**Robotic MIG welding torch with its wrist end**

**Who and why**
- We sell robot welding equipment by catalogue to integrators and small fabrication shops. They want an air-cooled torch with its cable inside a hollow-wrist arm, delivered with the wrist end that turns it.

**Welding**
- 500 A at 40 V, 60% duty, 22° neck; heating and insulation to IEC 60974-7
- No welding current into the arm
- 1.2 mm steel wire; argon, 20 L/min from 3 bar

**Movement**
- Roll ±180°, 600°/s, 10 N m
- Roll play at the wire's end: 0.05 mm at most
- A 250 N knock on the nozzle, about 25 mm behind its mouth, bends nothing

**Size and mass**
- Nozzle mouth within 450 mm of the wrist's front; front 100 mm under 30 mm thick; the rest of the torch within 95 mm diameter
- Wrist within 80 mm from the forearm's face to its front, 65 mm above the roll axis, 55 mm either side
- 5.5 kg in all, torch 2 kg, free cable not counted

**Service**
- Neck changed in five minutes, its bend back in the same plane
- Cable changed without opening greased parts
- Spatter and grinding dust all round

**Must fit**
- Forearm face: 94 mm round the roll axis, 76 mm wide down to 101 mm below it. M8 screws 26 mm above, ±26 across, and 45 below, ±29 across. 6 mm dowels 37 above, central, and 60 below, 27 across.
- Arm's drive: 45 mm below the roll axis, parallel to it; 10 mm shaft, 3 mm key; 2.5 N m, 400 rpm
- Feeder socket: 15.875 mm, on the roll axis 1.1 m behind the wrist; clamp screw 10 mm and gas port 27 mm inside its mouth

**Volume and cost**
- 600 a year; works cost €1,500, first-year tooling included

**Shop**
- Our own turning, milling, sheet cutting, welding and assembly; outside suppliers for castings, forgings, mouldings, extrusions, pressings, gears, grinding and finishes.

## Design

**What a knock does to a long nose**

The worst load is the knock. With the bend 271 mm ahead of the wrist and the nozzle struck 112 mm beyond it, 250 N acts 375 mm ahead of the wrist's front face. At the roll bearing, 26 mm behind that face, it makes 250 × 0.401 = 100 N m. The struck point is 42 mm off the axis, so a sideways knock also twists the roll with 10.5 N m.

One crossed roller bearing, 50 × 80 × 13, carries this. By its maker's rule the tilt counts as about 2 × 100 / 0.065 = 3.1 kN, against a static rating near 20 kN. The alternative is two thin ball bearings side by side. They fit the 80 mm length, but 0.01 mm of clearance over 12 mm of spacing grows to about 0.37 mm at the wire.

The arm offers 2.5 N m at 400 rpm and the roll needs 10 N m at 100 rpm, so the ratio is 4. With shafts 45 mm apart, the wheels have pitch diameters of 18 and 72 mm. Module 1.5 would leave the pinion 12 teeth, which are undercut, so I take module 1 with 18 and 72 teeth. The tooth force is 10 / 0.036 = 278 N. On 9 mm of shared face the root stress is about 278 / (9 × 1 × 0.31) = 100 MPa, easy for 42CrMo4. Flank pressure governs: at about 690 MPa the teeth need surface hardening, which isn't in the model yet.

The pinion runs in two sealed 6900 bearings with centres 14.5 mm apart. It overhangs the front one by 11.2 mm, which then carries 296 × 25.7 / 14.5 = 525 N. The bearings sit in a bush bored 0.4 mm off centre. I turn it until the tightest teeth just run free, then clamp it with a cap. That aims at 0.02 mm of backlash on a 36 mm radius, or 0.03 mm at the wire's end, 58 mm off the axis. Fixed centres would need far closer boring to promise as much.

**Keeping 500 A out of the arm**

A 5 mm laminate disc separates the spindle from the torch. Each of the eight M4 mounting screws stands in a laminate sleeve, which reaches 4 mm past its head and 4 mm into the disc. The disc's dowel holes are blind.

Laminate under the heads limits the screws to 1 N m, or about 1.25 kN each. Their 10 kN keeps the 61 mm face closed up to roughly 120 N m, and the knock brings 95. That takes 8 kN; creep and uneven tightening may leave less. An adapter takes these screws, and the 65 mm housing bolts on over them. A one-piece body would need eight sleeved holes more than 90 mm deep.

**A neck that comes off and still carries current**

Inside the torch a copper block joins the cable to the neck. I could hold the neck by its copper core alone. At the block's face the knock gives 250 × 0.245 = 61 N m, and on a 14 mm threaded core with a 7 mm bore that is about 330 MPa. Hard copper yields.

So strength and current take separate ways. A stainless jacket, 19 mm outside and 16 inside, passes through 34 mm of close bore in an aluminium holder. At the holder's nose it sees 46.5 N m on a modulus of 335 mm³, or 139 MPa, below the 205 MPa or so that 304 stands. The current crosses a 15° cone between block and plug, about 470 mm² in area, so 1.1 A/mm².

Four M5 flange screws draw the holder onto the housing and press a disc spring by 0.6 mm. The spring shuts a slit brass collet on the jacket and clamps the block on the housing's web. A rigid stack would go slack as the laminate settles. After fits and give I expect 2.7 to 5.3 kN, so seven lengths in the stack are held to ±0.05 mm. All seven one way make 0.35 mm and miss that range, so the thrust washer must be faced to suit. I estimate that the collet holds 6 N m at the least, against 4.5 for tightening a tip. The diffuser takes 9, so the neck is held in a padded clamp for that.

Two cone-point screws meet their dimples 0.4 mm off centre and draw the plug into its seat. A pin in a keyway fixes the plane of the bend. Dry copper would lock in the cone, so it needs contact grease at every change.

The conductor, 14 mm outside and 7 inside, has 115 mm² and makes about 9 W at 500 A. PTFE insulates it from the jacket. Gas flows round the 4.6 mm liner through 22 mm², at 15 m/s for 20 L/min, and leaves by six 2 mm holes. The copper nozzle is 27 mm across and sits on a mica tube.

**Half a turn either way**

A rotary contact would spare the cable its twist. But only 0.1 mΩ in it makes 25 W at 500 A, and it adds length and wear. I let the cable twist instead. About 1.05 m is free, so 180° is some 170° a metre. A shallow bow in the forearm stores 10 mm of slack, of which I expect a half turn to use 8.

The bought coaxial cable has 85 mm² of copper and a 21 mm jacket. It runs back to the feeder in a 28.5 mm corrugated cover, which starts inside the spindle's 34 mm hollow. Copper ferrules, crimped on strands and jacket, take twist and pull past the edge of each weld. At the feeder a brass pin, 15.825 mm in diameter, brings gas in between two O-rings.

**Making 600 sets**

The wrist body is A356, sand cast. Cut from solid it would start as 157 × 94 × 53 mm, over 2 kg, most of it chips. A die at perhaps €40,000 would put €67 on each of the first year's castings, which the cost aim can't lend. Sand casting asks for 1.5° of draft, 2 mm fillets and 2.5 mm of stock on the end faces.

Nearly everything else is round and turned from bar or tube: 6061 for adapter, housing and holder, copper for most of the live pieces, laminate for most of the turned insulators, steel for the wrist. The cable plug's two glass-filled nylon halves are alike and share one mould. The silicone ring and access plugs are compression moulded. Bearings, seals, spring, mica tube, cable, conduit and liner are bought. The neck's swaging and bending still need an outside supplier.

**Building it and getting back in**

The spindle takes its bearing, gear and lock ring on the bench, then enters the casting from the front, and the plate closes it. Pinion and bush go in from behind. Disc, adapter, housing and the block's laminate bush follow. The cable is pushed through from behind, gets its block and is drawn back. Then come holder and neck, the feeder plug and the liner, and last the front end.

To change a neck, I pull out the two access plugs, slacken the flange screws one turn and back the two cone-point screws out 2.5 mm. To change the cable, neck and holder come off, the block is unscrewed and the plug leaves the feeder; the greased wrist stays shut.

**Against the brief**

- 500 A at 60% duty, IEC 60974-7: to be tested. The cable makes about 51 W a metre at full current, so heat is the open question: the cable's temperature inside the cover must be worked out before release.
- Arm insulated: met by layout; resistance to be tested.
- Neck 22°: met. Wire and gas: met by size (1.2 mm wire, 1.4 mm tip bore); flow to be tested.
- Roll ±180° and 600°/s: met by layout and ratio; the cable's life in twist is to be tested. There is no hard stop; the controller must limit the twist.
- Roll torque: missed. There are 10 N m at the gear, but seals and cable take a part of it; what reaches the torch is to be tested. A higher ratio would cost speed, so before release the buyer must either allow a drive of more than 2.5 N m or accept less than 10 N m at the torch. The model doesn't have this change yet: it is still laid out for a drive of 2.5 N m.
- Play: 0.03 mm of the 0.05 from the teeth; run-out and the pinion bearings' clearance must still be added; to be tested on a built wrist.
- Knock: jacket and bearing hold by calculation, the insulated flange joint only if its preload lasts, which must be worked out, and the screws and their laminate sleeves enlarged if it doesn't; the whole path, above all the nozzle's mica tube, is to be tested. A sideways knock slightly exceeds the roll's 10 N m and may turn it. It also exceeds the collet's least grip, and the pin in its copper keyway then takes the rest; whether the copper dents is to be calculated. The mount is rigid and has no crash switch, so the arm must sense a crash from its motor currents.
- Mouth 399 mm ahead (limit 450), front 27 mm thick (30), rest of the torch 82 mm (95): met.
- Wrist 68 mm from the forearm's face to its front (limit 80), 56 above (65), 49 to the side (55): met.
- Mass: estimated 4.9 kg of 5.5; to be weighed. The torch is 1.7 from the housing forward, but adapter, disc and their screws bring it to about 2.0, with nothing to spare. The cable's end inside it, nearly 0.2 more, isn't free cable and takes it over 2 kg: missed. Housing and holder must be lightened, or the buyer allow more.
- Neck in five minutes: to be timed; the keyway returns the plane. Cable without opening grease: met.
- Spatter and dust: lip seals, O-ring and plugs over the neck screws; to be tested.
- Forearm, drive and feeder fits: met; screw, dowel and shaft places are the brief's, the pin's groove and inlet 10 and 27 mm in. Setting the mesh can shift the input shaft by about 0.6 mm, which the arm's coupling must accept, and the cap's screws stand 7 mm into the forearm; both are to be asked of the buyer.
- Cost: not costed yet; this must be done before release. Sand casting, bar turning and the shared mould serve it.

design.py (build123d, millimetres) builds the pieces and their assembly, and ends with product, the parts list, where each made piece names the folder of its shop programs. Its other words: bodies: what moves as one, the first standing still; joins: how the copies of a body hold; joints: a tree, each at 0 in the pose drawn; flexible: thin and springy; couples: gears, screws, belts and cables; cables: drawn only; order: each copy with the way it comes from, and how far; show: about six seconds of the product at work; stands: false if it is held, hung or bolted down; mounted: what a wall, door or bench holds; comes_out: pulls right out; prop: only held or worked on; hosted: borne by the machine named in part_of; part_of: the larger machine; yearly: how many are made in a year; spec: the ratings, loads, sizes and flows of such a product; tools: tool points with their payload; tolerances: datums, sizes and fits that matter, by piece. Part 1 of 2:

FILE: design.py
"""Air-cooled 500 A robotic MIG torch with a 22 degree neck, on the front end of its arm's hollow wrist.

Round pieces are built about z, which points toward the arc. Wrist and mount pieces measure z from the face of
the wrist plate, front-end pieces from the apex of the bend, cable pieces from the shoulder of their terminal.
"""

import functools
import math

from build123d import *


# Fits and small standards
SLIP, PRESS, BREAK = 0.04, 0.06, 0.5  # off a sliding shaft, onto a pressed one, a lead-in chamfer
EDGE = 0.3  # off a cut edge that a hand meets
PITCH = {4: 0.7, 5: 0.8, 6: 1.0, 8: 1.25}
CLEAR = {4: 4.5, 5: 5.5}
M4_SINK_D = 7.5
DOWEL_D, DOWEL_L, LARGE_DOWEL_D, REAMED = 4, 10, 5, 0.03  # a dowel's hole is reamed that much under to grip it, or over to let it go
DOWEL_TIGHT, DOWEL_EASY, LARGE_TIGHT, LARGE_EASY = DOWEL_D - REAMED, DOWEL_D + REAMED, LARGE_DOWEL_D - REAMED, LARGE_DOWEL_D + REAMED
CORD, CORD_GROOVE = 1.5, 2  # O-ring cord and the width of its groove

TORCH_TURN, NECK_CLOCK = -75, 15

# Wrist casting; +x of the piece points down
WRIST_FLATS, WRIST_D, BELLY_D, WRIST_REAR_D = 94, 104, 112, 92
CASTING_FRONT, BELLY_FRONT, BELLY_REAR = -15, -30, -48
CASTING_REAR = -68  # joint face toward the rest of the arm
JOINT_W, JOINT_TIP, JOINT_BLEND = 76, 101, 10  # the outline of that face; its tip is milled back to a land
DRAFT, CAST_STOCK, CAST_FILLET = 1.5, 2.5, 2
RIM_RUN_OUT = 2  # the depth within which a rim's chamfer runs out on the sloping sides
LUG_TOP, LUG_ROOT, LUG_HALF, LUG_FRONT, LUG_REAR = 53, 18, 45, -29, -47
LUG_SCREW = (-48.5, -35)  # x, z; it blanks the hole for a cable bracket
ARM_FRONT, ARM_TIP, ARM_DROP, ARM_W, ARM_BLEND = -17, 47, 104.5, (56, 77), 5
ARM_POCKET = ((CASTING_REAR - 1, 63, 94, 44), (-50, 64, 76, 26))  # z, from x, to x, width
PORT_X, PORT_SEAT, PORT_SPOT_D, PORT_THREAD = 31.5, 40.5, 16, 11
PORT_PAD_D, PORT_PAD_ROOT = 16, 25  # a cast pad under each port keeps a closed land round its sealing washer
ARM_BOLTS, ARM_BOLT_DEPTH = ((-26, -26), (-26, 26), (45, -29), (45, 29)), 12
ARM_DOWELS, ARM_DOWEL_D, ARM_DOWEL_L, ARM_DOWEL_DEPTH = ((-37, 0), (60, 27)), 6, 16, 9  # they line the input shaft up with the arm's drive

# Roll bearing, seals and gears
BEARING_BORE, BEARING_D, BEARING_W, BEARING_SPLIT = 50, 80, 13, 65  # crossed roller bearing RB5013
BEARING_FRONT = -19.5
BEARING_REAR, PORT_Z = BEARING_FRONT - BEARING_W, BEARING_FRONT - BEARING_W / 2
FRONT_SEAL, FRONT_SEAL_Z = (65, 80, 8), -12  # bore, outside, width
REAR_SEAL, REAR_SEAL_Z = (42, 55, 7), -64
SEAL_LEAD_IN, SEAL_LEAD_ANGLE = 4, 25  # off the diameter at both ends of the spindle, to open the seals' lips, after DIN 3760
GEAR_ROOM_D, GEAR_ROOM_Z, RING_ROOM_D, TAIL_HOLE_D = 76, -46, 60, 46
MODULE, GEAR_TEETH, PINION_TEETH = 1, 72, 18
BACKLASH = 0.01  # off each wheel's teeth: 2 arcmin at the roll, as set with the eccentric bush
GEAR_CENTRES = MODULE * (GEAR_TEETH + PINION_TEETH) / 2
TEETH_FRONT, GEAR_REAR, GEAR_BORE, SHOULDER_D = -35, -44, 48, 58
KEY_W, KEY_L, KEY_SUNK, KEY_Z = 5, 10, 3, -38.3
RING_THREAD, RING_PITCH, RING_W, RING_FLATS, RING_SCREW_Z = 45, 1.5, 9, 54, -49
PINION_REAR, PINION_NECK_D, PINION_END, PINION_HOLE_D, PINION_HOLE_Z = -45, 13, -90, 22, -34
SMALL_BORE, SMALL_D, SMALL_W = 10, 22, 6  # ball bearing 6900, sealed on both sides
SPACER_L, END_FLOAT = 8.5, 0.1
PINION_SEAT = 2 * SMALL_W + SPACER_L + END_FLOAT
ECCENTRIC_D, THROW, ECCENTRIC_FRONT, ECCENTRIC_LIP_D = 26, 0.4, -45.5, 20.5  # turning it moves the pinion into the mesh
ECCENTRIC_REAR, NOTCH_W, NOTCH_DEPTH = CASTING_REAR - 0.2, 3, 1.5  # it stands proud, so that the cap clamps it; two notches take the key
CLIP_GROOVE_D, CLIP_GROOVE_W = 8, 1.1  # DIN 6799
DRIVE_KEY_W, DRIVE_KEY_L, DRIVE_KEY_SUNK, DRIVE_KEY_Z = 3, 12, 1.8, -82  # DIN 6885 seat for the arm's coupling
CAP_T, CAP_W, CAP_HOLE_D, CAP_SCREW_Y, CAP_SCREW_DEPTH = 3, 28, 19, 18, 9

# Wrist plate and spindle
PLATE_RECESS_D, PLATE_BORE, PLATE_SINK = 83, 72, 5.5
PLATE_REAR = CASTING_FRONT + 0.3  # clear of the casting, so that its spigot clamps even the narrowest bearing
PLATE_RING_D, PLATE_RING_Z = 77.5, -17
PLATE_SCREW_R, PLATE_SCREW_ANGLE, PLATE_SCREW_DEPTH = 47, 26, 9
PLATE_SCREWS = [90 * quarter + side * PLATE_SCREW_ANGLE for quarter in range(4) for side in (-1, 1)]
FLANGE_FACE, FLANGE_REAR, HOLLOW_D, PILOT_D, PILOT_L = -3.5, -17, 34, 45, 2.5  # the arm's tool flange
FLANGE_R, FLANGE_DEPTH, FLANGE_SCREWS = 27, 8, [22.5 + 45 * step for step in range(8)]

# Mount
DISC_D, ADAPTER_REAR, ADAPTER_D, HOUSING_REAR = 82, 1.5, 79, 23
ADAPTER_BAND_D, ADAPTER_BAND_Z = 78, 17.5
ADAPTER_BORE = 41
ADAPTER_DOWEL_R, ADAPTER_DOWELS = 34.5, (60, 240)  # the second dowel is the larger, so the adapter seats one way only
DISC_DOWEL_PROUD, DISC_DOWEL_DEPTH = 3, 3.5  # the disc's dowel holes are blind
SLEEVE_D, SLEEVE_BORE, SLEEVE_REAR, SLEEVE_SEAT, SLEEVE_HEAD = 6, 4.2, -2.5, 8, 2.5
CUP_D, CUP_BORE, CUP_FRONT = 9.5, 7.3, 18.5  # the sleeve reaches 4 past the screw's head and 4 into the disc
HOUSING_D, HOUSING_FRONT, BOLT_R = 65, 97, 27.5
HOUSING_BORE, WEB_REAR, WEB_FRONT, WEB_BORE = 37, 50, 60, 29
HOUSING_SCREWS, HOUSING_SCREW_SEAT, HOUSING_SCREW_DEPTH = (0, 90, 180, 270), 50, 9.5
HOUSING_DOWEL, BUSH_DOWEL, BUSH_DOWEL_R = 135, 90, 18
HOLDER_SCREWS, HOLDER_SCREW_DEPTH, HOLDER_DOWEL = (45, 135, 225, 315), 11.5, 245
HOLDER_FLANGE, BARREL_D, CONE_START, NOSE_D, NOSE = 107, 45, 160, 32, 190
HOLDER_SPIGOT, HOLDER_BORE, NOSE_BORE = 93, 38, 19.05  # the nose guides the jacket, which is swaged to h9
LOCK_Z, LOCK_ANGLES, ACCESS_D, ACCESS_L = 111.5, (25, 295), 6.5, 5.5
BEAD_D, BEAD_DEPTH = 7.4, 4.4  # it springs out behind the barrel's wall; a pick pulls the plug out

# Connector block and neck plug
BLOCK_D, BLOCK_REAR, BLOCK_FRONT, WASHER_T, BUSH_HOLE = 32, 71, 130, 4, 25.5
BLOCK_FLATS, BLOCK_FLATS_REAR = 27, 120
BLOCK_KEY_R, BLOCK_KEY_ANGLE, ROUND_KEY_L = 15.5, 90, 8  # a round key lies along the seam of block and bush, without play
SOCKET_D, SEAL_BORE, GAS_BORE = 18, 12.5, 7
SEAT_ANGLE, SEAT_FRONT = 15, 108.5  # the cone on which the current passes from block to plug
NECK_KEY_Z, NECK_KEY_TIP, NECK_KEY_ANGLE, KEYWAY_W = 112, 6.9, NECK_CLOCK + 180, DOWEL_D + 0.02
LOCK_TIP, LOCK_L, POINT_D, DRAW = 6.9, 8, 1.5, 0.4  # the screws' cone points meet their dimples off centre, and draw the plug into its seat
PLUG_TAIL, PLUG_RING_D, PLUG_RINGS, CONDUCTOR_REAR = 90.5, 10, (93, 96.5), 118

# Neck clamp
# The four flange screws press a disc spring. Its force shuts the collet on the neck's jacket, and clamps block and bush on the housing's web.
THRUST_BORE, THRUST_D, THRUST_T, THRUST_REAR = 19.5, HOLDER_BORE - 0.5, 3.1, BLOCK_FRONT + WASHER_T  # it covers the whole face of the base washer
STACK_BAND = 0.05  # each way, on every length that sets the spring's travel
SPRING_BORE, SPRING_D, SPRING_T, SPRING_FREE, SPRING_FITTED = 18.3, 35.5, 2, 2.8, 2.2  # DIN 2093 A 35.5
SPRING_Z = THRUST_REAR + THRUST_T
COLLET_REAR, COLLET_D, COLLET_L, COLLET_ANGLE, COLLET_SLIT, COLLET_ROOM = SPRING_Z + SPRING_FITTED, 29, 14, 15, 2, 1.5

# Neck
BEND, BEND_R, BEND_Z, JACKET_D = 22, 75, 271, 19
INSULATION_D, CONDUCTOR_D, JACKET_REAR = 16, 14, 140
JACKET_TUBE_D, JACKET_TUBE_BORE = 20, 17.2  # as it slides over the sleeve, before it is swaged
JACKET_END, INSULATION_END, CONDUCTOR_END, NECK_PITCH = 53, 59, 78.5, 1

# Front end
COLLAR_D, COLLAR_REAR, BLACK_REAR = 26.5, 32.5, 50
BLACK_D, BLACK_FRONT, WHITE_D, NOZZLE_REAR = 27, 60, 25.5, 62.5
RING_SEAT_D, COLLAR_FRONT, RING_WEB, RING_SQUEEZE, RING_STRETCH = 21, 54, 2, 0.4, 0.6
NOZZLE_D, NOZZLE_BACK_D, MOUTH_D, MOUTH_BORE, TAPER_START, MOUTH = 27, 26, 20.5, 15.9, 112, 138.5
BAND_REAR, BAND_FRONT, BAND_D, BAND_GROOVE_D = 83, 94, 25.6, 25
SHELL_BORE, SHELL_SEAT, THROAT_D, THROAT = 23, 108, 20, (114, 123)
CRIMP_D, CRIMP_W = 22.3, 2.5  # the beads that the two grooves raise inside
NOZZLE_HEEL = NOZZLE_REAR + 0.5  # the hot shell stays clear of the white ring; its mica tube bears there
INSERT_D, INSERT_REAR, INSERT_FRONT = 20, 80.5, 99.5
NOZZLE_THREAD, NOZZLE_PITCH = 16, 1.5
DIFFUSER_D, DIFFUSER_FLATS, DIFFUSER_NOSE_D, DIFFUSER_END, DIFFUSER_THREAD_END = 19, 17, 13, 117, 99
DIFFUSER_FLATS_END, GAS_HOLES, GAS_HOLE_D, GAS_HOLE_Z = 74, 6, 2, 102
TIP_D, TIP_REAR, TIP_TAPER, TIP_NOSE_D, TIP_END, TIP_BORE = 9, 105, 127, 6, 135.5, 1.4
TIP_CONE_D, TIP_FLATS, TIP_FLATS_REAR = 5.2, 8, 120  # the cone centres the liner
TIP_THREAD, TIP_PITCH, TIP_NECK_D = 7, 1, 5.6
BALL_R, BALL_Z = 6, 121  # the tip's curved seat
WIRE_D, WIRE_REAR, STICK_OUT, LINER_D, LINER_BORE = 1.2, 20, 19, 4.6, 2.2
WIRE_CAST = (TIP_BORE - WIRE_D) / 2  # its curl from the spool lays the wire against one side of the tip

# Cable and its terminals
STUD_D, STUD_PITCH, STUD_L, TERMINAL_D, TERMINAL_FLATS = 14, 1.5, 16.5, 22, 19  # the shoulder carries the current and seals the gas
LAND_FRONT, LAND_D, BARB_FRONT, BARB_D, BARB_END, BARBS = -10, 15, -26, 9.5, -54, (-29, -40, -52)
FUNNEL_D, FUNNEL_ANGLE, FUNNEL_LAND = 9.3, 20, 0.2  # it leads a new liner from the gas tube into the terminal
TUBE_D, TUBE_BORE, CLAMP_D, CLAMP_Z, CLAMP_W = 12.5, 9.2, 14, -37, 7
STRANDS_D, FLARE_D, FLARE, CABLE_D, CABLE_STRIP, CABLE_END = 17, 19, (-38, -43), 21, -44, -72
GRIP_D = CABLE_D - 0.6  # of what grips the cable's jacket
FERRULE_D, FERRULE_BORE, FERRULE_END, CRIMP_RAMP = 24, 21.6, -58, 2  # a tube, crimped on the strands and on the jacket: twist and pull pass the weld by
SQUEEZED_D = 18.3  # its bore as crimped over the land, where the 85 mm2 of strands are pressed solid
BOOT_WALL, BOOT_END = 0.6, -70
COVER_D, COVER_BORE, COVER_WALL, COVER_PITCH = 28.5, 23, 0.6, 6  # conduit NW 23
COVER_VALLEY, COVER_RIBS = -28, 166  # its first valley, and the ribs from there to the plug: cut to suit the arm
COVER_CLIP_T, COVER_CLIP_D, COVER_CLIP_BORE = 2.5, HOLLOW_D - 0.4, 25  # two rings centre the cover in the spindle, and draw out with it
COVER_CLIPS = [COVER_VALLEY - ribs * COVER_PITCH for ribs in (0, 5)]
# 1.05 m of free cable takes the roll, at 170 degrees a metre. Its bow in the forearm is 10 mm of slack, of which a half turn takes 8.
BOW_START, BOW_R, BOW_ANGLE = 200, 700, 16
BOW_ARC = BOW_R * math.radians(BOW_ANGLE)
SLACK = 4 * (BOW_ARC - BOW_R * math.sin(math.radians(BOW_ANGLE)))

# Feeder plug
FEEDER_SOCKET_D = 25.4 * 5 / 8  # 5/8 inch feeder socket
PIN_D, PIN_SHOULDER, PIN_END, PIN_RING_D, PIN_RINGS = FEEDER_SOCKET_D - 0.05, 29, 68, 13.5, (50, 62)
PIN_SHELL_GROOVE, PIN_CLAMP_GROOVE = (17, 22, 25.15), (13, 36, 42)  # diameter, from, to
INLET_Z, INLET_D, INLET_GROOVE_D, INLET_GROOVE_W = 56, 3.5, 14, 6
TAIL_THREAD, TAIL_PITCH, TAIL_END, LINER_HOLE = 12, 1, 82, 4.8
LEAD_IN_D, LEAD_IN_ANGLE, LEAD_IN_R = 8, 20, 0.3  # the mouth of the seat for the liner's O-ring, after ISO 3601-2
LINER_NOSE_D, LINER_NOSE_L = GAS_BORE - 0.2, 1.5  # it keeps the ring beyond the lead-in, against the gas pressure
LINER_HEAD_D, LINER_HEAD_L, NUT_D, NUT_FLATS, NUT_REAR, NUT_CONE, NUT_END = 10, 4, 15.5, 14, 69, 89, 98
SHELL_D, SHELL_WALL, EAR_X, EAR_W, EAR_Z = 36, 2.5, 22.5, 6.5, (-70, 10)
EAR_TALL, EAR_LOW, EAR_PILOT, EAR_CLEAR, EAR_RIB = 7.5, 3, 2.35, 3.2, 2
SHELL_REAR, SHELL_FRONT, SHELL_LIP_D = -80, sum(PIN_SHELL_GROOVE[1:]) / 2, PIN_SHELL_GROOVE[0] + 0.4
GRIP_Z = -64  # a rib that grips the cable's jacket
PLUG_Z = COVER_VALLEY - COVER_RIBS * COVER_PITCH + SLACK + SHELL_REAR  # where the feeder holds the plug, on the roll axis


def C(size=BREAK):
    """A chamfer on a corner of a half section."""
    return "chamfer", size


def R(size):
    """A radius on a corner of a half section."""
    return "fillet", size


def half_section(*corners):
    """The face to revolve: corners are (diameter, z), with C() or R() where the edge is broken."""
    with BuildSketch() as sketch:
        with BuildLine():
            Polyline([(d / 2, z) for d, z, *_ in corners], close=True)
        make_face()
        for d, z, (kind, size) in (corner for corner in corners if len(corner) == 3):
            vertex = sketch.vertices().sort_by_distance((d / 2, z, 0))[0]
            chamfer(vertex, size) if kind == "chamfer" else fillet(vertex, size)
    return Plane.XZ * sketch.sketch


def band(bore, outside, rear, front):
    """The half section of a plain ring or groove."""
    return half_section((bore, rear), (outside, rear), (outside, front), (bore, front))


def relief(thread, pitch):
    """Diameter of the run-out groove behind an outside thread."""
    return round(thread - 1.4 * pitch, 1)


def cone_length(large, small, angle):
    """Of a cone between two diameters, at that half angle."""
    return (large - small) / 2 / math.tan(math.radians(angle))


def polar(radius, angles, z=0):
    return [(radius * math.cos(math.radians(a)), radius * math.sin(math.radians(a)), z) for a in angles]


def radial(angle, radius, z):
    """A place on a cylinder, with its z axis pointing outward."""
    return Rot(0, 0, angle) * Pos(radius, 0, z) * Rot(0, 90, 0)


def from_behind(points):
    return [Location(point, (180, 0, 0)) for point in points]


def drill_point(d):
    return d / 2 / math.tan(math.radians(59))


def tap_drill(d):
    return round(d - PITCH[d], 1)


def tap_drill_depth(d, depth):
    return depth + 3 * PITCH[d]


class Drilled(BasePartObject):
    """A blind hole down from the current locations, ending in the drill's point."""

    def __init__(self, d, depth):
        super().__init__(Solid.revolve(half_section((0, 0), (d, 0), (d, -depth), (0, -depth - drill_point(d))).face(), 360, Axis.Z), mode=Mode.SUBTRACT)


class Tapped(BasePartObject):
    """A blind coarse thread, with the tap drill running on below it."""

    def __init__(self, d, depth):
        core, deep = tap_drill(d), tap_drill_depth(d, depth)
        section = half_section((0, 0), (d, 0), (d, -depth), (core, -depth), (core, -deep), (0, -deep - drill_point(core)))
        super().__init__(Solid.revolve(section.face(), 360, Axis.Z), mode=Mode.SUBTRACT)


class Bored(BasePartObject):
    """A plain or flat-bottomed hole down from the current locations."""

    def __init__(self, d, depth):
        super().__init__(Solid.make_cylinder(d / 2, depth, Plane((0, 0, -depth))), mode=Mode.SUBTRACT)


class Broken(BasePartObject):
    """A chamfer on the mouth of a hole of d, at the current locations."""

    def __init__(self, d):
        super().__init__(Solid.make_cone(d / 2 - EDGE, d / 2 + EDGE, 2 * EDGE, Plane((0, 0, -2 * EDGE))), mode=Mode.SUBTRACT)


class Flats(BasePartObject):
    """Two spanner flats, square to x."""

    def __init__(self, across, rear, front):
        boxes = [Solid.make_box(20, 100, front - rear, Plane((x, -50, rear))) for x in (across / 2, -across / 2 - 20)]
        super().__init__(Compound(boxes), mode=Mode.SUBTRACT)


def gear_face(teeth, z):
    """An involute spur wheel of 20 degrees, with a tooth on +x."""
    pitch_r, pressure = MODULE * teeth / 2, math.radians(20)
    base, tip, root = pitch_r * math.cos(pressure), pitch_r + MODULE, pitch_r - 1.25 * MODULE

    def flank(r, side, tooth):
        roll = math.acos(min(base / r, 1))
        half = (math.pi * MODULE / 2 - BACKLASH) / (2 * pitch_r) + math.tan(pressure) - pressure - math.tan(roll) + roll
        return polar(r, [360 * tooth / teeth + side * math.degrees(half)])[0]

    edges = []
    for tooth in range(teeth):
        for side in (-1, 1):
            edges.append(Edge.make_three_point_arc(*(flank(r, side, tooth) for r in (max(base, root), pitch_r, tip))))
            if root < base:
                edges.append(Edge.make_line(flank(root, side, tooth), flank(base, side, tooth)))
        edges.append(Edge.make_three_point_arc(flank(tip, -1, tooth), flank(tip, 0, tooth), flank(tip, 1, tooth)))
        edges.append(Edge.make_three_point_arc(flank(root, 1, tooth), flank(root, 0, tooth + 0.5), flank(root, -1, tooth + 1)))
    return Pos(0, 0, z) * Face(Wire(edges))


# ---------------------------------------------------------------- wrist


def side_face(x, out, z, side=-1):
    """A place on the casting's near side (or its far side, 1), with its z axis pointing outward."""
    return Location((x, side * out, z), (-side * 90, 0, 0))


# Grease goes in on the teeth just ahead of the mesh, fills the gear room, and leaves through the roller bearing by the two near ports
GEAR_PORT = side_face(PORT_X, PORT_SEAT, (TEETH_FRONT + GEAR_REAR) / 2, side=1)
BEARING_PORTS = [side_face(x, PORT_SEAT, PORT_Z) for x in (-PORT_X, PORT_X)]
GREASE_PORTS = [*BEARING_PORTS, GEAR_PORT]
LUG_PLACE = side_face(LUG_SCREW[0], LUG_HALF, LUG_SCREW[1])
ECCENTRIC_SEAT = (GEAR_CENTRES, THROW, CASTING_REAR)
CAP_SCREWS = [(GEAR_CENTRES, y, CASTING_REAR) for y in (-CAP_SCREW_Y, CAP_SCREW_Y)]
PORT_DRILL_DEPTH, LUG_SCREW_DEPTH = 22, 8


@functools.cache
def wrist_body():
    """The outside as cast, with stock on both end faces. It parts at y = 0."""
    front, rear = CASTING_FRONT + CAST_STOCK, CASTING_REAR - CAST_STOCK
    with BuildPart() as body:
        revolve(half_section((0, front), (WRIST_D, front), (WRIST_D, CASTING_FRONT), (BELLY_D, BELLY_FRONT, R(20)), (BELLY_D, BELLY_REAR, R(15)), (WRIST_REAR_D, rear), (0, rear)), Axis.Z)
        with BuildSketch(Plane.XZ):  # side flats, and the slopes that rise from the plate's upper and lower flats
            flat, belly = WRIST_FLATS / 2 + BREAK, BELLY_D / 2 + 3
            Polygon((-flat, 0), (-flat, CASTING_FRONT), (-belly, BELLY_FRONT), (-belly, rear - 5), (belly, rear - 5), (belly, BELLY_FRONT), (flat, CASTING_FRONT), (flat, 0), align=None)
        extrude(amount=WRIST_FLATS / 2, both=True, taper=DRAFT, mode=Mode.INTERSECT)
        for z, drop, width in ((ARM_FRONT, ARM_TIP, ARM_W[0]), (rear, ARM_DROP, ARM_W[1])):
            with BuildSketch(Plane.XY.offset(z)):  # the arm that runs back and down to the wrist's pitch joint
                with BuildLine():
                    Polyline((drop - width / 2, -width / 2), (0, -width / 2), (0, width / 2), (drop - width / 2, width / 2))
                    ThreePointArc((drop - width / 2, width / 2), (drop, 0), (drop - width / 2, -width / 2))
                make_face()
        loft(ruled=True)
        fillet([edge for edge in body.edges(Select.NEW) if edge.center().Z > rear + 0.1], ARM_BLEND)
        with BuildSketch(Plane.XZ):  # the lug across the top
            with Locations((-(LUG_TOP + LUG_ROOT) / 2, (LUG_FRONT + LUG_REAR) / 2)):
                RectangleRounded(LUG_TOP - LUG_ROOT, LUG_FRONT - LUG_REAR, 4)
        extrude(amount=LUG_HALF, both=True, taper=DRAFT)
        fillet(body.edges(Select.NEW), CAST_FILLET)
        with BuildSketch(*[Plane(port * Pos(0, 0, PORT_PAD_ROOT - PORT_SEAT)) for port in GREASE_PORTS]):
            Circle(PORT_PAD_D / 2)
        extrude(amount=PORT_SEAT + CAST_STOCK - PORT_PAD_ROOT, taper=DRAFT)
    return body.part


def arm_pocket():
    with BuildPart() as pocket:
        for z, upper, lower, width in ARM_POCKET:
            with BuildSketch(Plane.XY.offset(z)), Locations(((upper + lower) / 2, 0)):
                Ellipse((lower - upper) / 2, width / 2)
        loft(ruled=True)
        fillet(pocket.faces().sort_by(Axis.Z)[-1].edges(), CAST_FILLET)
    return pocket.part


def front_rim():
    """The outline of the casting's face toward the plate. Its upper and lower flats have draft."""
    side, crown = WRIST_FLATS / 2, WRIST_FLATS / 2 + BREAK
    corner = crown - side * math.tan(math.radians(DRAFT))
    with BuildSketch(Plane.XY.offset(CASTING_FRONT)) as rim:
        Circle(WRIST_D / 2)
        Polygon((crown, 0), (corner, side), (-corner, side), (-crown, 0), (-corner, -side), (corner, -side), align=None, mode=Mode.INTERSECT)
    return rim.sketch.face()


JOINT_END = JOINT_TIP - JOINT_W / 2  # centre of the joint face's round end


def joint_rim():
    """The outline of the joint face."""
    with BuildSketch(Plane.XY.offset(CASTING_REAR)) as rim:
        Circle(WRIST_FLATS / 2)
        SlotCenterPoint((JOINT_END / 2, 0), (JOINT_END, 0), JOINT_W)
        fillet([corner for corner in rim.vertices() if 0 < corner.X < WRIST_FLATS / 2 and corner.Y], JOINT_BLEND)
    return rim.sketch.face()


def rim_chamfer(rim, sense):
    """What a chamfer mill takes off round an end face that looks along z (1) or against it (-1)."""
    foot = Pos(0, 0, -sense * RIM_RUN_OUT) * Face(rim.outer_wire().offset_2d(RIM_RUN_OUT - EDGE, Kind.INTERSECTION))
    foot = foot if foot.normal_at().Z * sense > 0 else -foot
    with BuildPart() as waste:
        extrude(foot, RIM_RUN_OUT)
        extrude(foot, RIM_RUN_OUT, taper=45, mode=Mode.SUBTRACT)
    return waste.part


def make_wrist_casting():
    with BuildPart() as casting:
        add(wrist_body())
        split(bisect_by=Plane.XY.offset(CASTING_FRONT), keep=Keep.BOTTOM)
        split(bisect_by=Plane.XY.offset(CASTING_REAR), keep=Keep.TOP)
        add(arm_pocket(), mode=Mode.SUBTRACT)
        chamfer(casting.faces().sort_by(Axis.Z)[0].inner_wires()[0].edges(), EDGE)
        add([rim_chamfer(front_rim(), 1), rim_chamfer(joint_rim(), -1)], mode=Mode.SUBTRACT)
        with BuildSketch(Plane.XY.offset(CASTING_REAR)), Locations((JOINT_END, 0)):  # the land, where the arm would meet the joint face in a knife edge
            Rectangle(JOINT_W, 2 * JOINT_W, align=(Align.MIN, Align.CENTER))
            Circle(JOINT_W / 2, mode=Mode.SUBTRACT)
        extrude(amount=RIM_RUN_OUT, mode=Mode.SUBTRACT)
        seal_front = REAR_SEAL_Z + REAR_SEAL[2]
        revolve(half_section((0, CASTING_FRONT), (BEARING_D + 2 * BREAK, CASTING_FRONT), (BEARING_D, CASTING_FRONT - BREAK), (BEARING_D, BEARING_REAR), (GEAR_ROOM_D, BEARING_REAR), (GEAR_ROOM_D, GEAR_ROOM_Z),
                             (RING_ROOM_D, GEAR_ROOM_Z), (RING_ROOM_D, seal_front), (REAR_SEAL[1] + 2 * BREAK, seal_front), (REAR_SEAL[1], seal_front - BREAK), (REAR_SEAL[1], REAR_SEAL_Z),
                             (TAIL_HOLE_D, REAR_SEAL_Z), (TAIL_HOLE_D, CASTING_REAR + EDGE), (TAIL_HOLE_D + 2 * EDGE, CASTING_REAR), (0, CASTING_REAR)), Axis.Z, mode=Mode.SUBTRACT)
        with Locations(from_behind([ECCENTRIC_SEAT])):
            CounterSinkHole(ECCENTRIC_D / 2, ECCENTRIC_D / 2 + BREAK, ECCENTRIC_FRONT - CASTING_REAR, 90)
            Bored(PINION_HOLE_D, PINION_HOLE_Z - CASTING_REAR)
        with Locations(polar(PLATE_SCREW_R, PLATE_SCREWS, CASTING_FRONT)):
            Tapped(4, PLATE_SCREW_DEPTH)
        with Locations(from_behind(CAP_SCREWS)):
            Tapped(4, CAP_SCREW_DEPTH)
        with Locations(from_behind([(x, y, CASTING_REAR) for x, y in ARM_BOLTS])):
            Tapped(8, ARM_BOLT_DEPTH)
            Broken(8)
        with Locations(from_behind([(x, y, CASTING_REAR) for x, y in ARM_DOWELS])):
            Drilled(ARM_DOWEL_D - REAMED, ARM_DOWEL_DEPTH + BREAK)
        with Locations(GREASE_PORTS):
            Cylinder(PORT_SPOT_D / 2, 10, align=(Align.CENTER, Align.CENTER, Align.MIN), mode=Mode.SUBTRACT)
            Tapped(6, PORT_THREAD)
            Drilled(tap_drill(6), PORT_DRILL_DEPTH)
        with Locations(LUG_PLACE):
            Tapped(4, LUG_SCREW_DEPTH)
    return casting.part


def make_wrist_plate():
    with BuildPart() as plate:
        recess, spigot = FRONT_SEAL_Z + FRONT_SEAL[2], BEARING_D - SLIP
        revolve(half_section((PLATE_RECESS_D, 0, C(EDGE)), (WRIST_D, 0, C()), (WRIST_D, PLATE_REAR, C(EDGE)), (spigot, PLATE_REAR), (spigot, BEARING_FRONT, C()), (PLATE_BORE, BEARING_FRONT),
                             (PLATE_BORE, FRONT_SEAL_Z), (FRONT_SEAL[1], FRONT_SEAL_Z), (FRONT_SEAL[1], recess, C()), (PLATE_RECESS_D, recess)), Axis.Z)
        revolve(band(PLATE_RING_D, BEARING_D, PLATE_RING_Z - CORD_GROOVE / 2, PLATE_RING_Z + CORD_GROOVE / 2), Axis.Z, mode=Mode.SUBTRACT)
        with BuildSketch(Plane.XZ, Plane.XZ.rotated((0, 0, 90))):  # each with a chamfer at both faces
            flat = WRIST_FLATS / 2
            Polygon((flat - BREAK, 0), (flat, -BREAK), (flat, PLATE_REAR + EDGE), (flat - EDGE, PLATE_REAR), (WRIST_D, PLATE_REAR), (WRIST_D, 0), align=None)
            mirror(about=Plane.YZ)
        extrude(amount=WRIST_D / 2, both=True, mode=Mode.SUBTRACT)
        with Locations(polar(PLATE_SCREW_R, PLATE_SCREWS)):
            Bored(CLEAR[4], -CASTING_FRONT)
            Bored(M4_SINK_D, PLATE_SINK)
            Broken(M4_SINK_D)
    return plate.part


RING_RELIEF = GEAR_REAR - 2.5
RING_THREAD_END = GEAR_REAR - RING_W - 3
PILOT_FLOOR, SPINDLE_DOWEL_DEPTH = FLANGE_FACE - PILOT_L - BREAK, DOWEL_L - DISC_DOWEL_PROUD + BREAK
JOURNAL_D, SEAT_D = BEARING_BORE + 0.01, GEAR_BORE - 0.03
JOURNAL_END, SEAT_END = BEARING_REAR + 0.3, GEAR_REAR + 0.3  # both stop short, so that the lock ring clamps gear and bearing
SEAL_LEAD_L = cone_length(SEAL_LEAD_IN, 0, SEAL_LEAD_ANGLE)


def make_spindle():
    with BuildPart() as spindle:
        undercut = relief(RING_THREAD, RING_PITCH)
        revolve(half_section((PILOT_D, FLANGE_FACE, C()), (FRONT_SEAL[0] - SEAL_LEAD_IN, FLANGE_FACE), (FRONT_SEAL[0], FLANGE_FACE - SEAL_LEAD_L),
                             (FRONT_SEAL[0], FLANGE_REAR, C()), (SHOULDER_D, FLANGE_REAR), (SHOULDER_D, BEARING_FRONT),
                             (JOURNAL_D, BEARING_FRONT), (JOURNAL_D, JOURNAL_END, C()), (SEAT_D, JOURNAL_END), (SEAT_D, SEAT_END, C(0.3)), (undercut, SEAT_END), (undercut, RING_RELIEF),
                             (RING_THREAD, RING_RELIEF), (RING_THREAD, RING_THREAD_END, C(1)), (REAR_SEAL[0], RING_THREAD_END), (REAR_SEAL[0], CASTING_REAR + SEAL_LEAD_L),
                             (REAR_SEAL[0] - SEAL_LEAD_IN, CASTING_REAR), (HOLLOW_D, CASTING_REAR, C(1)), (HOLLOW_D, PILOT_FLOOR, C()), (PILOT_D, PILOT_FLOOR)), Axis.Z)
        with Locations(polar(FLANGE_R, FLANGE_SCREWS, FLANGE_FACE)):
            Tapped(4, FLANGE_DEPTH)
        with Locations((FLANGE_R, 0, FLANGE_FACE)):
            Drilled(DOWEL_TIGHT, SPINDLE_DOWEL_DEPTH)
        with BuildSketch(Plane.YZ.offset(GEAR_BORE / 2 - KEY_SUNK)), Locations((0, KEY_Z)):
            SlotOverall(KEY_L, KEY_W, rotation=90)
        extrude(amount=KEY_W, mode=Mode.SUBTRACT)
    return spindle.part


KEYWAY_TOP = GEAR_BORE / 2 + KEY_W - KEY_SUNK + 0.3


def gear_blank():
    with BuildPart() as blank:
        tips = MODULE * (GEAR_TEETH + 2)
        revolve(half_section((GEAR_BORE, BEARING_REAR, C()), (SHOULDER_D, BEARING_REAR), (SHOULDER_D, TEETH_FRONT), (tips, TEETH_FRONT), (tips, GEAR_REAR), (GEAR_BORE, GEAR_REAR, C())), Axis.Z)
    return blank.part


def make_roll_gear():
    with BuildPart() as gear:
        extrude(gear_face(GEAR_TEETH, GEAR_REAR), TEETH_FRONT - GEAR_REAR, dir=(0, 0, 1))
        revolve(band(0, SHOULDER_D, TEETH_FRONT, BEARING_REAR), Axis.Z)
        revolve(half_section((0, BEARING_REAR), (GEAR_BORE + 2 * BREAK, BEARING_REAR), (GEAR_BORE, BEARING_REAR - BREAK), (GEAR_BORE, GEAR_REAR + BREAK), (GEAR_BORE + 2 * BREAK, GEAR_REAR), (0, GEAR_REAR)), Axis.Z, mode=Mode.SUBTRACT)
        with Locations((0, 0, GEAR_REAR)):
            Box(KEYWAY_TOP, KEY_W, BEARING_REAR - GEAR_REAR, align=(Align.MIN, Align.CENTER, Align.MIN), mode=Mode.SUBTRACT)
    return gear.part


def make_lock_ring():
    with BuildPart() as ring:
        rear = GEAR_REAR - RING_W
        revolve(half_section((RING_THREAD, GEAR_REAR), (SHOULDER_D, GEAR_REAR, C()), (SHOULDER_D, rear, C()), (RING_THREAD, rear)), Axis.Z)
        Flats(RING_FLATS, rear, GEAR_REAR)
        with Locations(radial(90, SHOULDER_D / 2, RING_SCREW_Z)):
            Bored(4, SHOULDER_D / 2)
    return ring.part


PINION_JOURNAL_D, PINION_STUB_D, PINION_SHOULDER = SMALL_BORE + 0.01, SMALL_BORE - 0.02, ECCENTRIC_REAR + 2 * SMALL_W + SPACER_L
PINION_BEARINGS = (PINION_SHOULDER - SMALL_W, ECCENTRIC_REAR)


def pinion_blank(head=MODULE * (PINION_TEETH + 2)):
    with BuildPart() as blank:
        groove = ECCENTRIC_REAR - CLIP_GROOVE_W
        revolve(half_section((0, TEETH_FRONT), (head, TEETH_FRONT), (head, PINION_REAR), (PINION_NECK_D, PINION_REAR), (PINION_NECK_D, PINION_SHOULDER),
                             (PINION_JOURNAL_D, PINION_SHOULDER), (PINION_JOURNAL_D, ECCENTRIC_REAR), (CLIP_GROOVE_D, ECCENTRIC_REAR), (CLIP_GROOVE_D, groove),
                             (PINION_STUB_D, groove), (PINION_STUB_D, PINION_END, C()), (0, PINION_END)), Axis.Z)
    return blank.part


def make_pinion_shaft():
    with BuildPart() as shaft:
        add(pinion_blank(PINION_NECK_D + 1))
        extrude(gear_face(PINION_TEETH, PINION_REAR), TEETH_FRONT - PINION_REAR, dir=(0, 0, 1))
        with BuildSketch(Plane.YZ.offset(SMALL_BORE / 2 - DRIVE_KEY_SUNK)), Locations((0, DRIVE_KEY_Z)):
            SlotOverall(DRIVE_KEY_L, DRIVE_KEY_W, rotation=90)
        extrude(amount=DRIVE_KEY_W, mode=Mode.SUBTRACT)
    return shaft.part


def make_pinion_spacer():
    with BuildPart() as spacer:
        bore = SMALL_BORE + 0.1
        revolve(band(bore, PINION_NECK_D, 0, SPACER_L), Axis.Z)
    return spacer.part


def eccentric_blank():
    with BuildPart() as blank:
        outside = ECCENTRIC_D - SLIP
        revolve(half_section((0, ECCENTRIC_FRONT), (outside, ECCENTRIC_FRONT, C()), (outside, ECCENTRIC_REAR), (0, ECCENTRIC_REAR)), Axis.Z)
    return blank.part


def make_eccentric_bush():
    with BuildPart() as bush:
        add(eccentric_blank())
        with Locations(from_behind([(0, -THROW, ECCENTRIC_REAR)])):
            CounterSinkHole(SMALL_D / 2, SMALL_D / 2 + 0.3, PINION_SEAT, 90)
            Bored(ECCENTRIC_LIP_D, ECCENTRIC_FRONT - ECCENTRIC_REAR)
        with Locations((0, 0, ECCENTRIC_REAR)):
            Box(ECCENTRIC_D, NOTCH_W, 2 * NOTCH_DEPTH, mode=Mode.SUBTRACT)
    return bush.part


CAP_L, CAP_CORNER = 2 * CAP_SCREW_Y + 12, 8


def make_bearing_cap():
    with BuildPart() as cap:
        with BuildSketch():
            RectangleRounded(CAP_W, CAP_L, CAP_CORNER)
            Circle(CAP_HOLE_D / 2, mode=Mode.SUBTRACT)
            with Locations((0, -CAP_SCREW_Y), (0, CAP_SCREW_Y)):
                Circle(CLEAR[4] / 2, mode=Mode.SUBTRACT)
        extrude(amount=CAP_T)
    return cap.part


# ---------------------------------------------------------------- mount


SMALL_ADAPTER_DOWEL, LARGE_ADAPTER_DOWEL = polar(ADAPTER_DOWEL_R, ADAPTER_DOWELS, ADAPTER_REAR)
DISC_HOLE_D = SLEEVE_D + 0.2


def make_insulating_disc():
    with BuildPart() as disc:
        front_spigot, rear_spigot, front, rear = ADAPTER_BORE - SLIP, PILOT_D - SLIP, ADAPTER_REAR + PILOT_L, FLANGE_FACE - PILOT_L
        revolve(half_section((HOLLOW_D, front, C(1)), (front_spigot, front, C()), (front_spigot, ADAPTER_REAR), (DISC_D, ADAPTER_REAR, C(0.3)), (DISC_D, FLANGE_FACE, C(0.3)),
                             (rear_spigot, FLANGE_FACE), (rear_spigot, rear, C()), (HOLLOW_D, rear)), Axis.Z)
        with Locations(polar(FLANGE_R, FLANGE_SCREWS, ADAPTER_REAR)):
            Bored(DISC_HOLE_D, ADAPTER_REAR - FLANGE_FACE)
        with Locations(SMALL_ADAPTER_DOWEL, *from_behind([(FLANGE_R, 0, FLANGE_FACE)])):
            Bored(DOWEL_EASY, DISC_DOWEL_DEPTH)
        with Locations(LARGE_ADAPTER_DOWEL):
            Bored(LARGE_EASY, DISC_DOWEL_DEPTH)
    return disc.part


def make_screw_sleeve():
    with BuildPart() as sleeve:
        shank, cup, floor = SLEEVE_D - 0.1, CUP_D - 0.1, SLEEVE_SEAT + SLEEVE_HEAD
        revolve(half_section((SLEEVE_BORE, floor), (CUP_BORE, floor), (CUP_BORE, CUP_FRONT), (cup, CUP_FRONT), (cup, SLEEVE_SEAT), (shank, SLEEVE_SEAT),
                             (shank, SLEEVE_REAR, C(0.3)), (SLEEVE_BORE, SLEEVE_REAR)), Axis.Z)
    return sleeve.part


DOWEL_DEPTH = 6  # of a dowel in the piece that it is pressed into


def make_adapter():
    with BuildPart() as adapter:
        length = HOUSING_REAR - ADAPTER_REAR
        revolve(half_section((ADAPTER_BORE, HOUSING_REAR, C()), (ADAPTER_BAND_D, HOUSING_REAR, C()), (ADAPTER_BAND_D, ADAPTER_BAND_Z), (ADAPTER_D, ADAPTER_BAND_Z - 1),
                             (ADAPTER_D, ADAPTER_REAR, C(0.3)), (ADAPTER_BORE, ADAPTER_REAR, C())), Axis.Z)
        with Locations(polar(FLANGE_R, FLANGE_SCREWS, HOUSING_REAR)):
            Bored(SLEEVE_D, length)
            Bored(CUP_D, HOUSING_REAR - SLEEVE_SEAT)
        with Locations(polar(BOLT_R, HOUSING_SCREWS, HOUSING_REAR)):
            Tapped(4, HOUSING_SCREW_DEPTH)
        with Locations(polar(ADAPTER_DOWEL_R, ADAPTER_DOWELS, HOUSING_REAR)):
            Bored(DOWEL_TIGHT, length)
        with Locations(from_behind([LARGE_ADAPTER_DOWEL])):
            Drilled(LARGE_TIGHT, DOWEL_L - DISC_DOWEL_PROUD + 1)
        with Locations(polar(BOLT_R, [HOUSING_DOWEL], HOUSING_REAR)):
            Drilled(DOWEL_TIGHT, DOWEL_DEPTH + 1)
    return adapter.part


def make_housing():
    with BuildPart() as housing:
        spigot, rear = ADAPTER_BORE - SLIP, HOUSING_REAR - PILOT_L
        revolve(half_section((PILOT_D, HOUSING_FRONT, C()), (HOUSING_D, HOUSING_FRONT, C(0.3)), (HOUSING_D, HOUSING_REAR, C(0.3)), (spigot, HOUSING_REAR), (spigot, rear, C()),
                             (HOUSING_BORE, rear), (HOUSING_BORE, WEB_REAR), (WEB_BORE, WEB_REAR), (WEB_BORE, WEB_FRONT, C()), (PILOT_D, WEB_FRONT)), Axis.Z)
        with Locations(polar(BOLT_R, HOUSING_SCREWS, HOUSING_FRONT)):
            Bored(CLEAR[4], HOUSING_FRONT - HOUSING_REAR)
            Bored(M4_SINK_D, HOUSING_FRONT - HOUSING_SCREW_SEAT)
        with Locations(polar(BOLT_R, HOLDER_SCREWS, HOUSING_FRONT)):
            Tapped(5, HOLDER_SCREW_DEPTH)
        with Locations(polar(BOLT_R, [HOLDER_DOWEL], HOUSING_FRONT)):
            Drilled(DOWEL_TIGHT, DOWEL_DEPTH + 1)
        with Locations(polar(BUSH_DOWEL_R, [BUSH_DOWEL], WEB_FRONT)):
            Drilled(LARGE_TIGHT, DOWEL_DEPTH + 1)
        with Locations(from_behind(polar(BOLT_R, [HOUSING_DOWEL], HOUSING_REAR))):
            Drilled(DOWEL_EASY, DOWEL_DEPTH)
    return housing.part


def collet_cone(z):
    """Diameter of the cone in which the collet shuts."""
    return COLLET_D - 2 * (z - COLLET_REAR) * math.tan(math.radians(COLLET_ANGLE))


HOLDER_FLOOR, CONE_MOUTH, CONE_FLOOR = SPRING_Z + 0.3, COLLET_REAR + COLLET_ROOM, COLLET_REAR + COLLET_L + COLLET_ROOM


def make_neck_holder():
    with BuildPart() as holder:
        spigot, spring_guide = PILOT_D - SLIP, SPRING_D + 0.4
        guide_rear = HOLDER_FLOOR + cone_length(HOLDER_BORE, spring_guide, 45)  # a funnel centres the slack spring as the holder is drawn home
        revolve(half_section((NOSE_BORE, NOSE, C(1.2)), (NOSE_D, NOSE, R(2)), (BARREL_D, CONE_START), (BARREL_D, HOLDER_FLANGE, R(0.8)), (HOUSING_D, HOLDER_FLANGE, C()),
                             (HOUSING_D, HOUSING_FRONT, C(0.3)), (spigot, HOUSING_FRONT), (spigot, HOLDER_SPIGOT, C()), (HOLDER_BORE, HOLDER_SPIGOT, C()),
                             (HOLDER_BORE, HOLDER_FLOOR), (spring_guide, guide_rear), (spring_guide, CONE_MOUTH), (collet_cone(CONE_MOUTH), CONE_MOUTH),
                             (collet_cone(CONE_FLOOR), CONE_FLOOR), (NOSE_BORE, CONE_FLOOR)), Axis.Z)
        for angles, d in ((HOLDER_SCREWS, CLEAR[5]), ([HOLDER_DOWEL], DOWEL_EASY)):
            with Locations(polar(BOLT_R, angles, HOLDER_FLANGE)):
                Bored(d, HOLDER_FLANGE - HOUSING_FRONT)
        with Locations([radial(angle, BARREL_D / 2, LOCK_Z) for angle in LOCK_ANGLES]):
            Bored(ACCESS_D, ACCESS_L)
    return holder.part


def make_neck_collet():
    """As it sits, shut on the jacket; it springs open for the neck to pass."""
    with BuildPart() as collet:
        front = COLLET_REAR + COLLET_L
        revolve(half_section((JACKET_D, COLLET_REAR), (COLLET_D, COLLET_REAR), (collet_cone(front), front), (JACKET_D, front, C(0.8))), Axis.Z)
        with Locations((0, 0, COLLET_REAR)):
            Box(COLLET_D, COLLET_SLIT, COLLET_L, align=(Align.MIN, Align.CENTER, Align.MIN), mode=Mode.SUBTRACT)
    return collet.part


def make_access_plug():
    with BuildPart() as plug:
        stem = ACCESS_D + 0.2
        revolve(half_section((0, 0), (ACCESS_D, 0), (stem, BREAK - BEAD_DEPTH), (BEAD_D, -BEAD_DEPTH), (ACCESS_D - 1, -ACCESS_L), (0, -ACCESS_L)), Axis.Z)
    return plug.part


BUSH_ACCESS_D, BUSH_DOWEL_DEPTH = BEAD_D + 0.2, DOWEL_L - DOWEL_DEPTH + BREAK
BUSH_FRONT, BUSH_FOOT = BLOCK_FRONT + WASHER_T - 1, HOLDER_SPIGOT - BREAK  # both stop short, so that the whole clamping force goes through the block
BLOCK_KEY_FLOOR = BLOCK_FRONT - ROUND_KEY_L - BREAK


def make_block_bush():
    """Its skirt lines the housing's web and steadies the cable's end; its front reaches past the live block and key, round the base washer."""
    with BuildPart() as bush:
        foot, sleeve, skirt = PILOT_D - 0.1, HOLDER_BORE - 0.06, WEB_BORE - 0.4
        revolve(half_section((BLOCK_D, BUSH_FRONT, C()), (sleeve, BUSH_FRONT, C()), (sleeve, BUSH_FOOT), (foot, BUSH_FOOT), (foot, WEB_FRONT, C()),
                             (skirt, WEB_FRONT), (skirt, WEB_REAR, C()), (BUSH_HOLE, WEB_REAR, C()), (BUSH_HOLE, BLOCK_REAR), (BLOCK_D, BLOCK_REAR)), Axis.Z)
        with Locations([radial(angle, HOLDER_BORE / 2, LOCK_Z) for angle in LOCK_ANGLES]):
            Bored(BUSH_ACCESS_D, ACCESS_L)
        with Locations(polar(BLOCK_KEY_R, [BLOCK_KEY_ANGLE], BUSH_FRONT)):
            Bored(DOWEL_D, BUSH_FRONT - BLOCK_KEY_FLOOR)
        with Locations(from_behind(polar(BUSH_DOWEL_R, [BUSH_DOWEL], WEB_FRONT))):
            Bored(LARGE_DOWEL_D, BUSH_DOWEL_DEPTH)
    return bush.part


def make_base_washer():
    with BuildPart() as washer:
        outside, bore, front = BLOCK_D - 0.2, SOCKET_D + 0.5, BLOCK_FRONT + WASHER_T
        revolve(half_section((bore, BLOCK_FRONT), (outside, BLOCK_FRONT), (outside, front, C(0.3)), (bore, front, C())), Axis.Z)
    return washer.part


def make_thrust_washer():
    """Faced on both sides: its thickness sets the disc spring's force."""
    with BuildPart() as washer:
        revolve(band(THRUST_BORE, THRUST_D, THRUST_REAR, SPRING_Z), Axis.Z)
    return washer.part


STUD_DEPTH, STUD_RUN_OUT = STUD_L + 1, 2.5

def stud_socket(z):
    """Corners of the tapped socket for a terminal's stud, from its floor to its mouth at z."""
    core, deep = STUD_D - STUD_PITCH, z + STUD_DEPTH + STUD_RUN_OUT
    return (core, deep), (core, z + STUD_DEPTH), (STUD_D, z + STUD_DEPTH), (STUD_D, z)


def seat_z(d):
    """Where the cone of block and plug has that diameter."""
    return SEAT_FRONT - cone_length(SOCKET_D, d, SEAT_ANGLE)


def make_connector_block():
    with BuildPart() as block:
        outside = BLOCK_D - SLIP
        revolve(half_section((outside, BLOCK_REAR, C(0.3)), (outside, BLOCK_FRONT, C()), (SOCKET_D, BLOCK_FRONT, C()), (SOCKET_D, SEAT_FRONT), (SEAL_BORE, seat_z(SEAL_BORE)),
                             *stud_socket(BLOCK_REAR)), Axis.Z)
        Flats(BLOCK_FLATS, BLOCK_FLATS_REAR, BLOCK_FRONT)
        with Locations(polar(BLOCK_KEY_R, [BLOCK_KEY_ANGLE], BLOCK_FRONT)):
            Bored(DOWEL_D, BLOCK_FRONT - BLOCK_KEY_FLOOR)
        with Locations([radial(angle, BLOCK_D / 2, LOCK_Z) for angle in LOCK_ANGLES]):
            Bored(6, BLOCK_D / 2)
        with Locations(radial(NECK_KEY_ANGLE, BLOCK_D / 2, NECK_KEY_Z)):
            Bored(DOWEL_TIGHT, BLOCK_D / 2)
    return block.part


# ---------------------------------------------------------------- neck; it bends toward +x

BEND_CUT = BEND_R * math.tan(math.radians(BEND / 2))  # from the apex to each end of the arc
FRONT_END = Pos(0, 0, BEND_Z) * Rot(0, BEND, 0)
PLUG_KEYWAY_FLOOR, NECK_RELIEF_W = NECK_KEY_TIP - 0.2, 2
DIMPLE_ANGLES, DIMPLE_Z = [angle - NECK_CLOCK for angle in LOCK_ANGLES], LOCK_Z + DRAW
DIMPLE_DEPTH = SOCKET_D / 2 - LOCK_TIP + POINT_D / 2 + DRAW


def make_neck_plug():
    """It is screwed home on the conductor and locked with soft solder, so its copper keeps the hardness of the drawn bar."""
    with BuildPart() as plug:
        tail, body, undercut, thread_end = SEAL_BORE - 0.06, SOCKET_D - SLIP, CONDUCTOR_D + 0.2, CONDUCTOR_REAR + NECK_RELIEF_W
        revolve(half_section((GAS_BORE, PLUG_TAIL, C(1)), (tail, PLUG_TAIL, C()), (tail, seat_z(tail)), (body, seat_z(body)), (body, BLOCK_FRONT), (CONDUCTOR_D, BLOCK_FRONT),
                             (CONDUCTOR_D, thread_end), (undercut, thread_end), (undercut, CONDUCTOR_REAR), (GAS_BORE, CONDUCTOR_REAR)), Axis.Z)
        for z in PLUG_RINGS:
            revolve(band(PLUG_RING_D, SOCKET_D, z - CORD_GROOVE / 2, z + CORD_GROOVE / 2), Axis.Z, mode=Mode.SUBTRACT)
        with Locations([radial(angle, SOCKET_D / 2, DIMPLE_Z) for angle in DIMPLE_ANGLES]):
            Cone(0, DIMPLE_DEPTH, DIMPLE_DEPTH, align=(Align.CENTER, Align.CENTER, Align.MAX), mode=Mode.SUBTRACT)
        with BuildSketch(Plane(radial(180, PLUG_KEYWAY_FLOOR, seat_z(tail)))):
            SlotCenterToCenter(2 * (NECK_KEY_Z + BREAK - seat_z(tail)), KEYWAY_W)
        extrude(amount=DOWEL_D, mode=Mode.SUBTRACT)
    return plug.part


def bent_tube(outside, bore, rear, end):
    """A tube along the neck, from z = rear to the distance end beyond the apex."""
    with BuildPart() as tube:
        with BuildLine():
            FilletPolyline((0, 0, rear), (0, 0, BEND_Z), (FRONT_END * Pos(0, 0, end)).position, radius=BEND_R)
        with BuildSketch(Plane.XY.offset(rear)):
            Circle(outside / 2)
            Circle(bore / 2, mode=Mode.SUBTRACT)
        sweep()
    return tube.part


def make_neck_conductor():
    return bent_tube(CONDUCTOR_D, GAS_BORE, CONDUCTOR_REAR, CONDUCTOR_END)


def make_neck_jacket():
    return bent_tube(JACKET_D, INSULATION_D, JACKET_REAR, JACKET_END)


# ---------------------------------------------------------------- front end


def make_collar():
    with BuildPart() as collar:
        bore, lip = JACKET_D - PRESS, INSULATION_D + 0.5  # the lip stops on the jacket's end
        revolve(half_section((bore, COLLAR_REAR, C()), (COLLAR_D, COLLAR_REAR, R(1.5)), (COLLAR_D, BLACK_REAR), (RING_SEAT_D, BLACK_REAR),
                             (RING_SEAT_D, COLLAR_FRONT, C(0.3)), (lip, COLLAR_FRONT), (lip, JACKET_END), (bore, JACKET_END)), Axis.Z)
    return collar.part


def make_black_ring():
    with BuildPart() as ring:
        web, front = COLLAR_FRONT + RING_WEB + RING_SQUEEZE, BLACK_FRONT + RING_SQUEEZE
        seat, bore = RING_SEAT_D - RING_STRETCH, INSULATION_D - RING_STRETCH
        revolve(half_section((seat, BLACK_REAR), (BLACK_D, BLACK_REAR, R(0.5)), (BLACK_D, front, R(1)), (seat, front),
                             (seat, web), (bore, web), (bore, COLLAR_FRONT), (seat, COLLAR_FRONT)), Axis.Z)
    return ring.part


def make_white_ring():
    with BuildPart() as ring:
        rear, floor, socket, bore = COLLAR_FRONT + RING_WEB, INSULATION_END + 1, INSULATION_D + 0.3, CONDUCTOR_D + 0.2
        revolve(half_section((socket, rear), (RING_SEAT_D, rear, C(0.3)), (RING_SEAT_D, BLACK_FRONT), (WHITE_D, BLACK_FRONT), (WHITE_D, NOZZLE_REAR),
                             (bore, NOZZLE_REAR), (bore, floor), (socket, floor)), Axis.Z)
    return ring.part


def ball_face():
    """The section of the ball on which tip and diffuser meet."""
    with BuildSketch(Plane.XZ) as ball:
        with Locations((0, BALL_Z)):
            Circle(BALL_R)
            Rectangle(TIP_D / 2, 2 * BALL_R, align=(Align.MIN, Align.MAX), mode=Mode.INTERSECT)
    return ball.sketch


NOZZLE_RELIEF = INSERT_REAR + 2.5


def make_diffuser():
    with BuildPart() as diffuser:
        undercut, inner_undercut = relief(NOZZLE_THREAD, NOZZLE_PITCH), CONDUCTOR_D + 0.2
        revolve(half_section((CONDUCTOR_D, NOZZLE_REAR), (DIFFUSER_D, NOZZLE_REAR, C(0.3)), (DIFFUSER_D, INSERT_REAR, C(0.3)), (undercut, INSERT_REAR), (undercut, NOZZLE_RELIEF),
                             (NOZZLE_THREAD, NOZZLE_RELIEF), (NOZZLE_THREAD, DIFFUSER_THREAD_END, C(1)), (DIFFUSER_NOSE_D, DIFFUSER_THREAD_END), (DIFFUSER_NOSE_D, DIFFUSER_END, C(1)),
                             (GAS_BORE, DIFFUSER_END), (GAS_BORE, CONDUCTOR_END), (inner_undercut, CONDUCTOR_END), (inner_undercut, CONDUCTOR_END - NECK_RELIEF_W), (CONDUCTOR_D, CONDUCTOR_END - NECK_RELIEF_W)), Axis.Z)
        revolve(ball_face(), Axis.Z, mode=Mode.SUBTRACT)
        Flats(DIFFUSER_FLATS, NOZZLE_REAR, DIFFUSER_FLATS_END)
        with Locations([radial(360 / GAS_HOLES * step, DIFFUSER_NOSE_D / 2, GAS_HOLE_Z) for step in range(GAS_HOLES)]):
            Bored(GAS_HOLE_D, DIFFUSER_NOSE_D / 3)
    return diffuser.part


TIP_THREAD_END = 113


def tip_blank():
    with BuildPart() as tip:
        revolve(half_section((0, TIP_REAR), (TIP_THREAD, TIP_REAR, C(0.7)), (TIP_THREAD, TIP_THREAD_END), (TIP_NECK_D, TIP_THREAD_END + 1), (TIP_NECK_D, BALL_Z),
                             (TIP_D, BALL_Z), (TIP_D, TIP_TAPER), (TIP_NOSE_D, TIP_END, R(2)), (0, TIP_END)), Axis.Z)
        revolve(ball_face(), Axis.Z)
        revolve(half_section((0, TIP_REAR), (TIP_CONE_D, TIP_REAR), (TIP_BORE, TIP_REAR + (TIP_CONE_D - TIP_BORE) / 2), (TIP_BORE, TIP_END), (0, TIP_END)), Axis.Z, mode=Mode.SUBTRACT)
    return tip.part


def make_contact_tip():
    with BuildPart() as tip:
        add(tip_blank())
        Flats(TIP_FLATS, TIP_FLATS_REAR, TIP_END)
    return tip.part
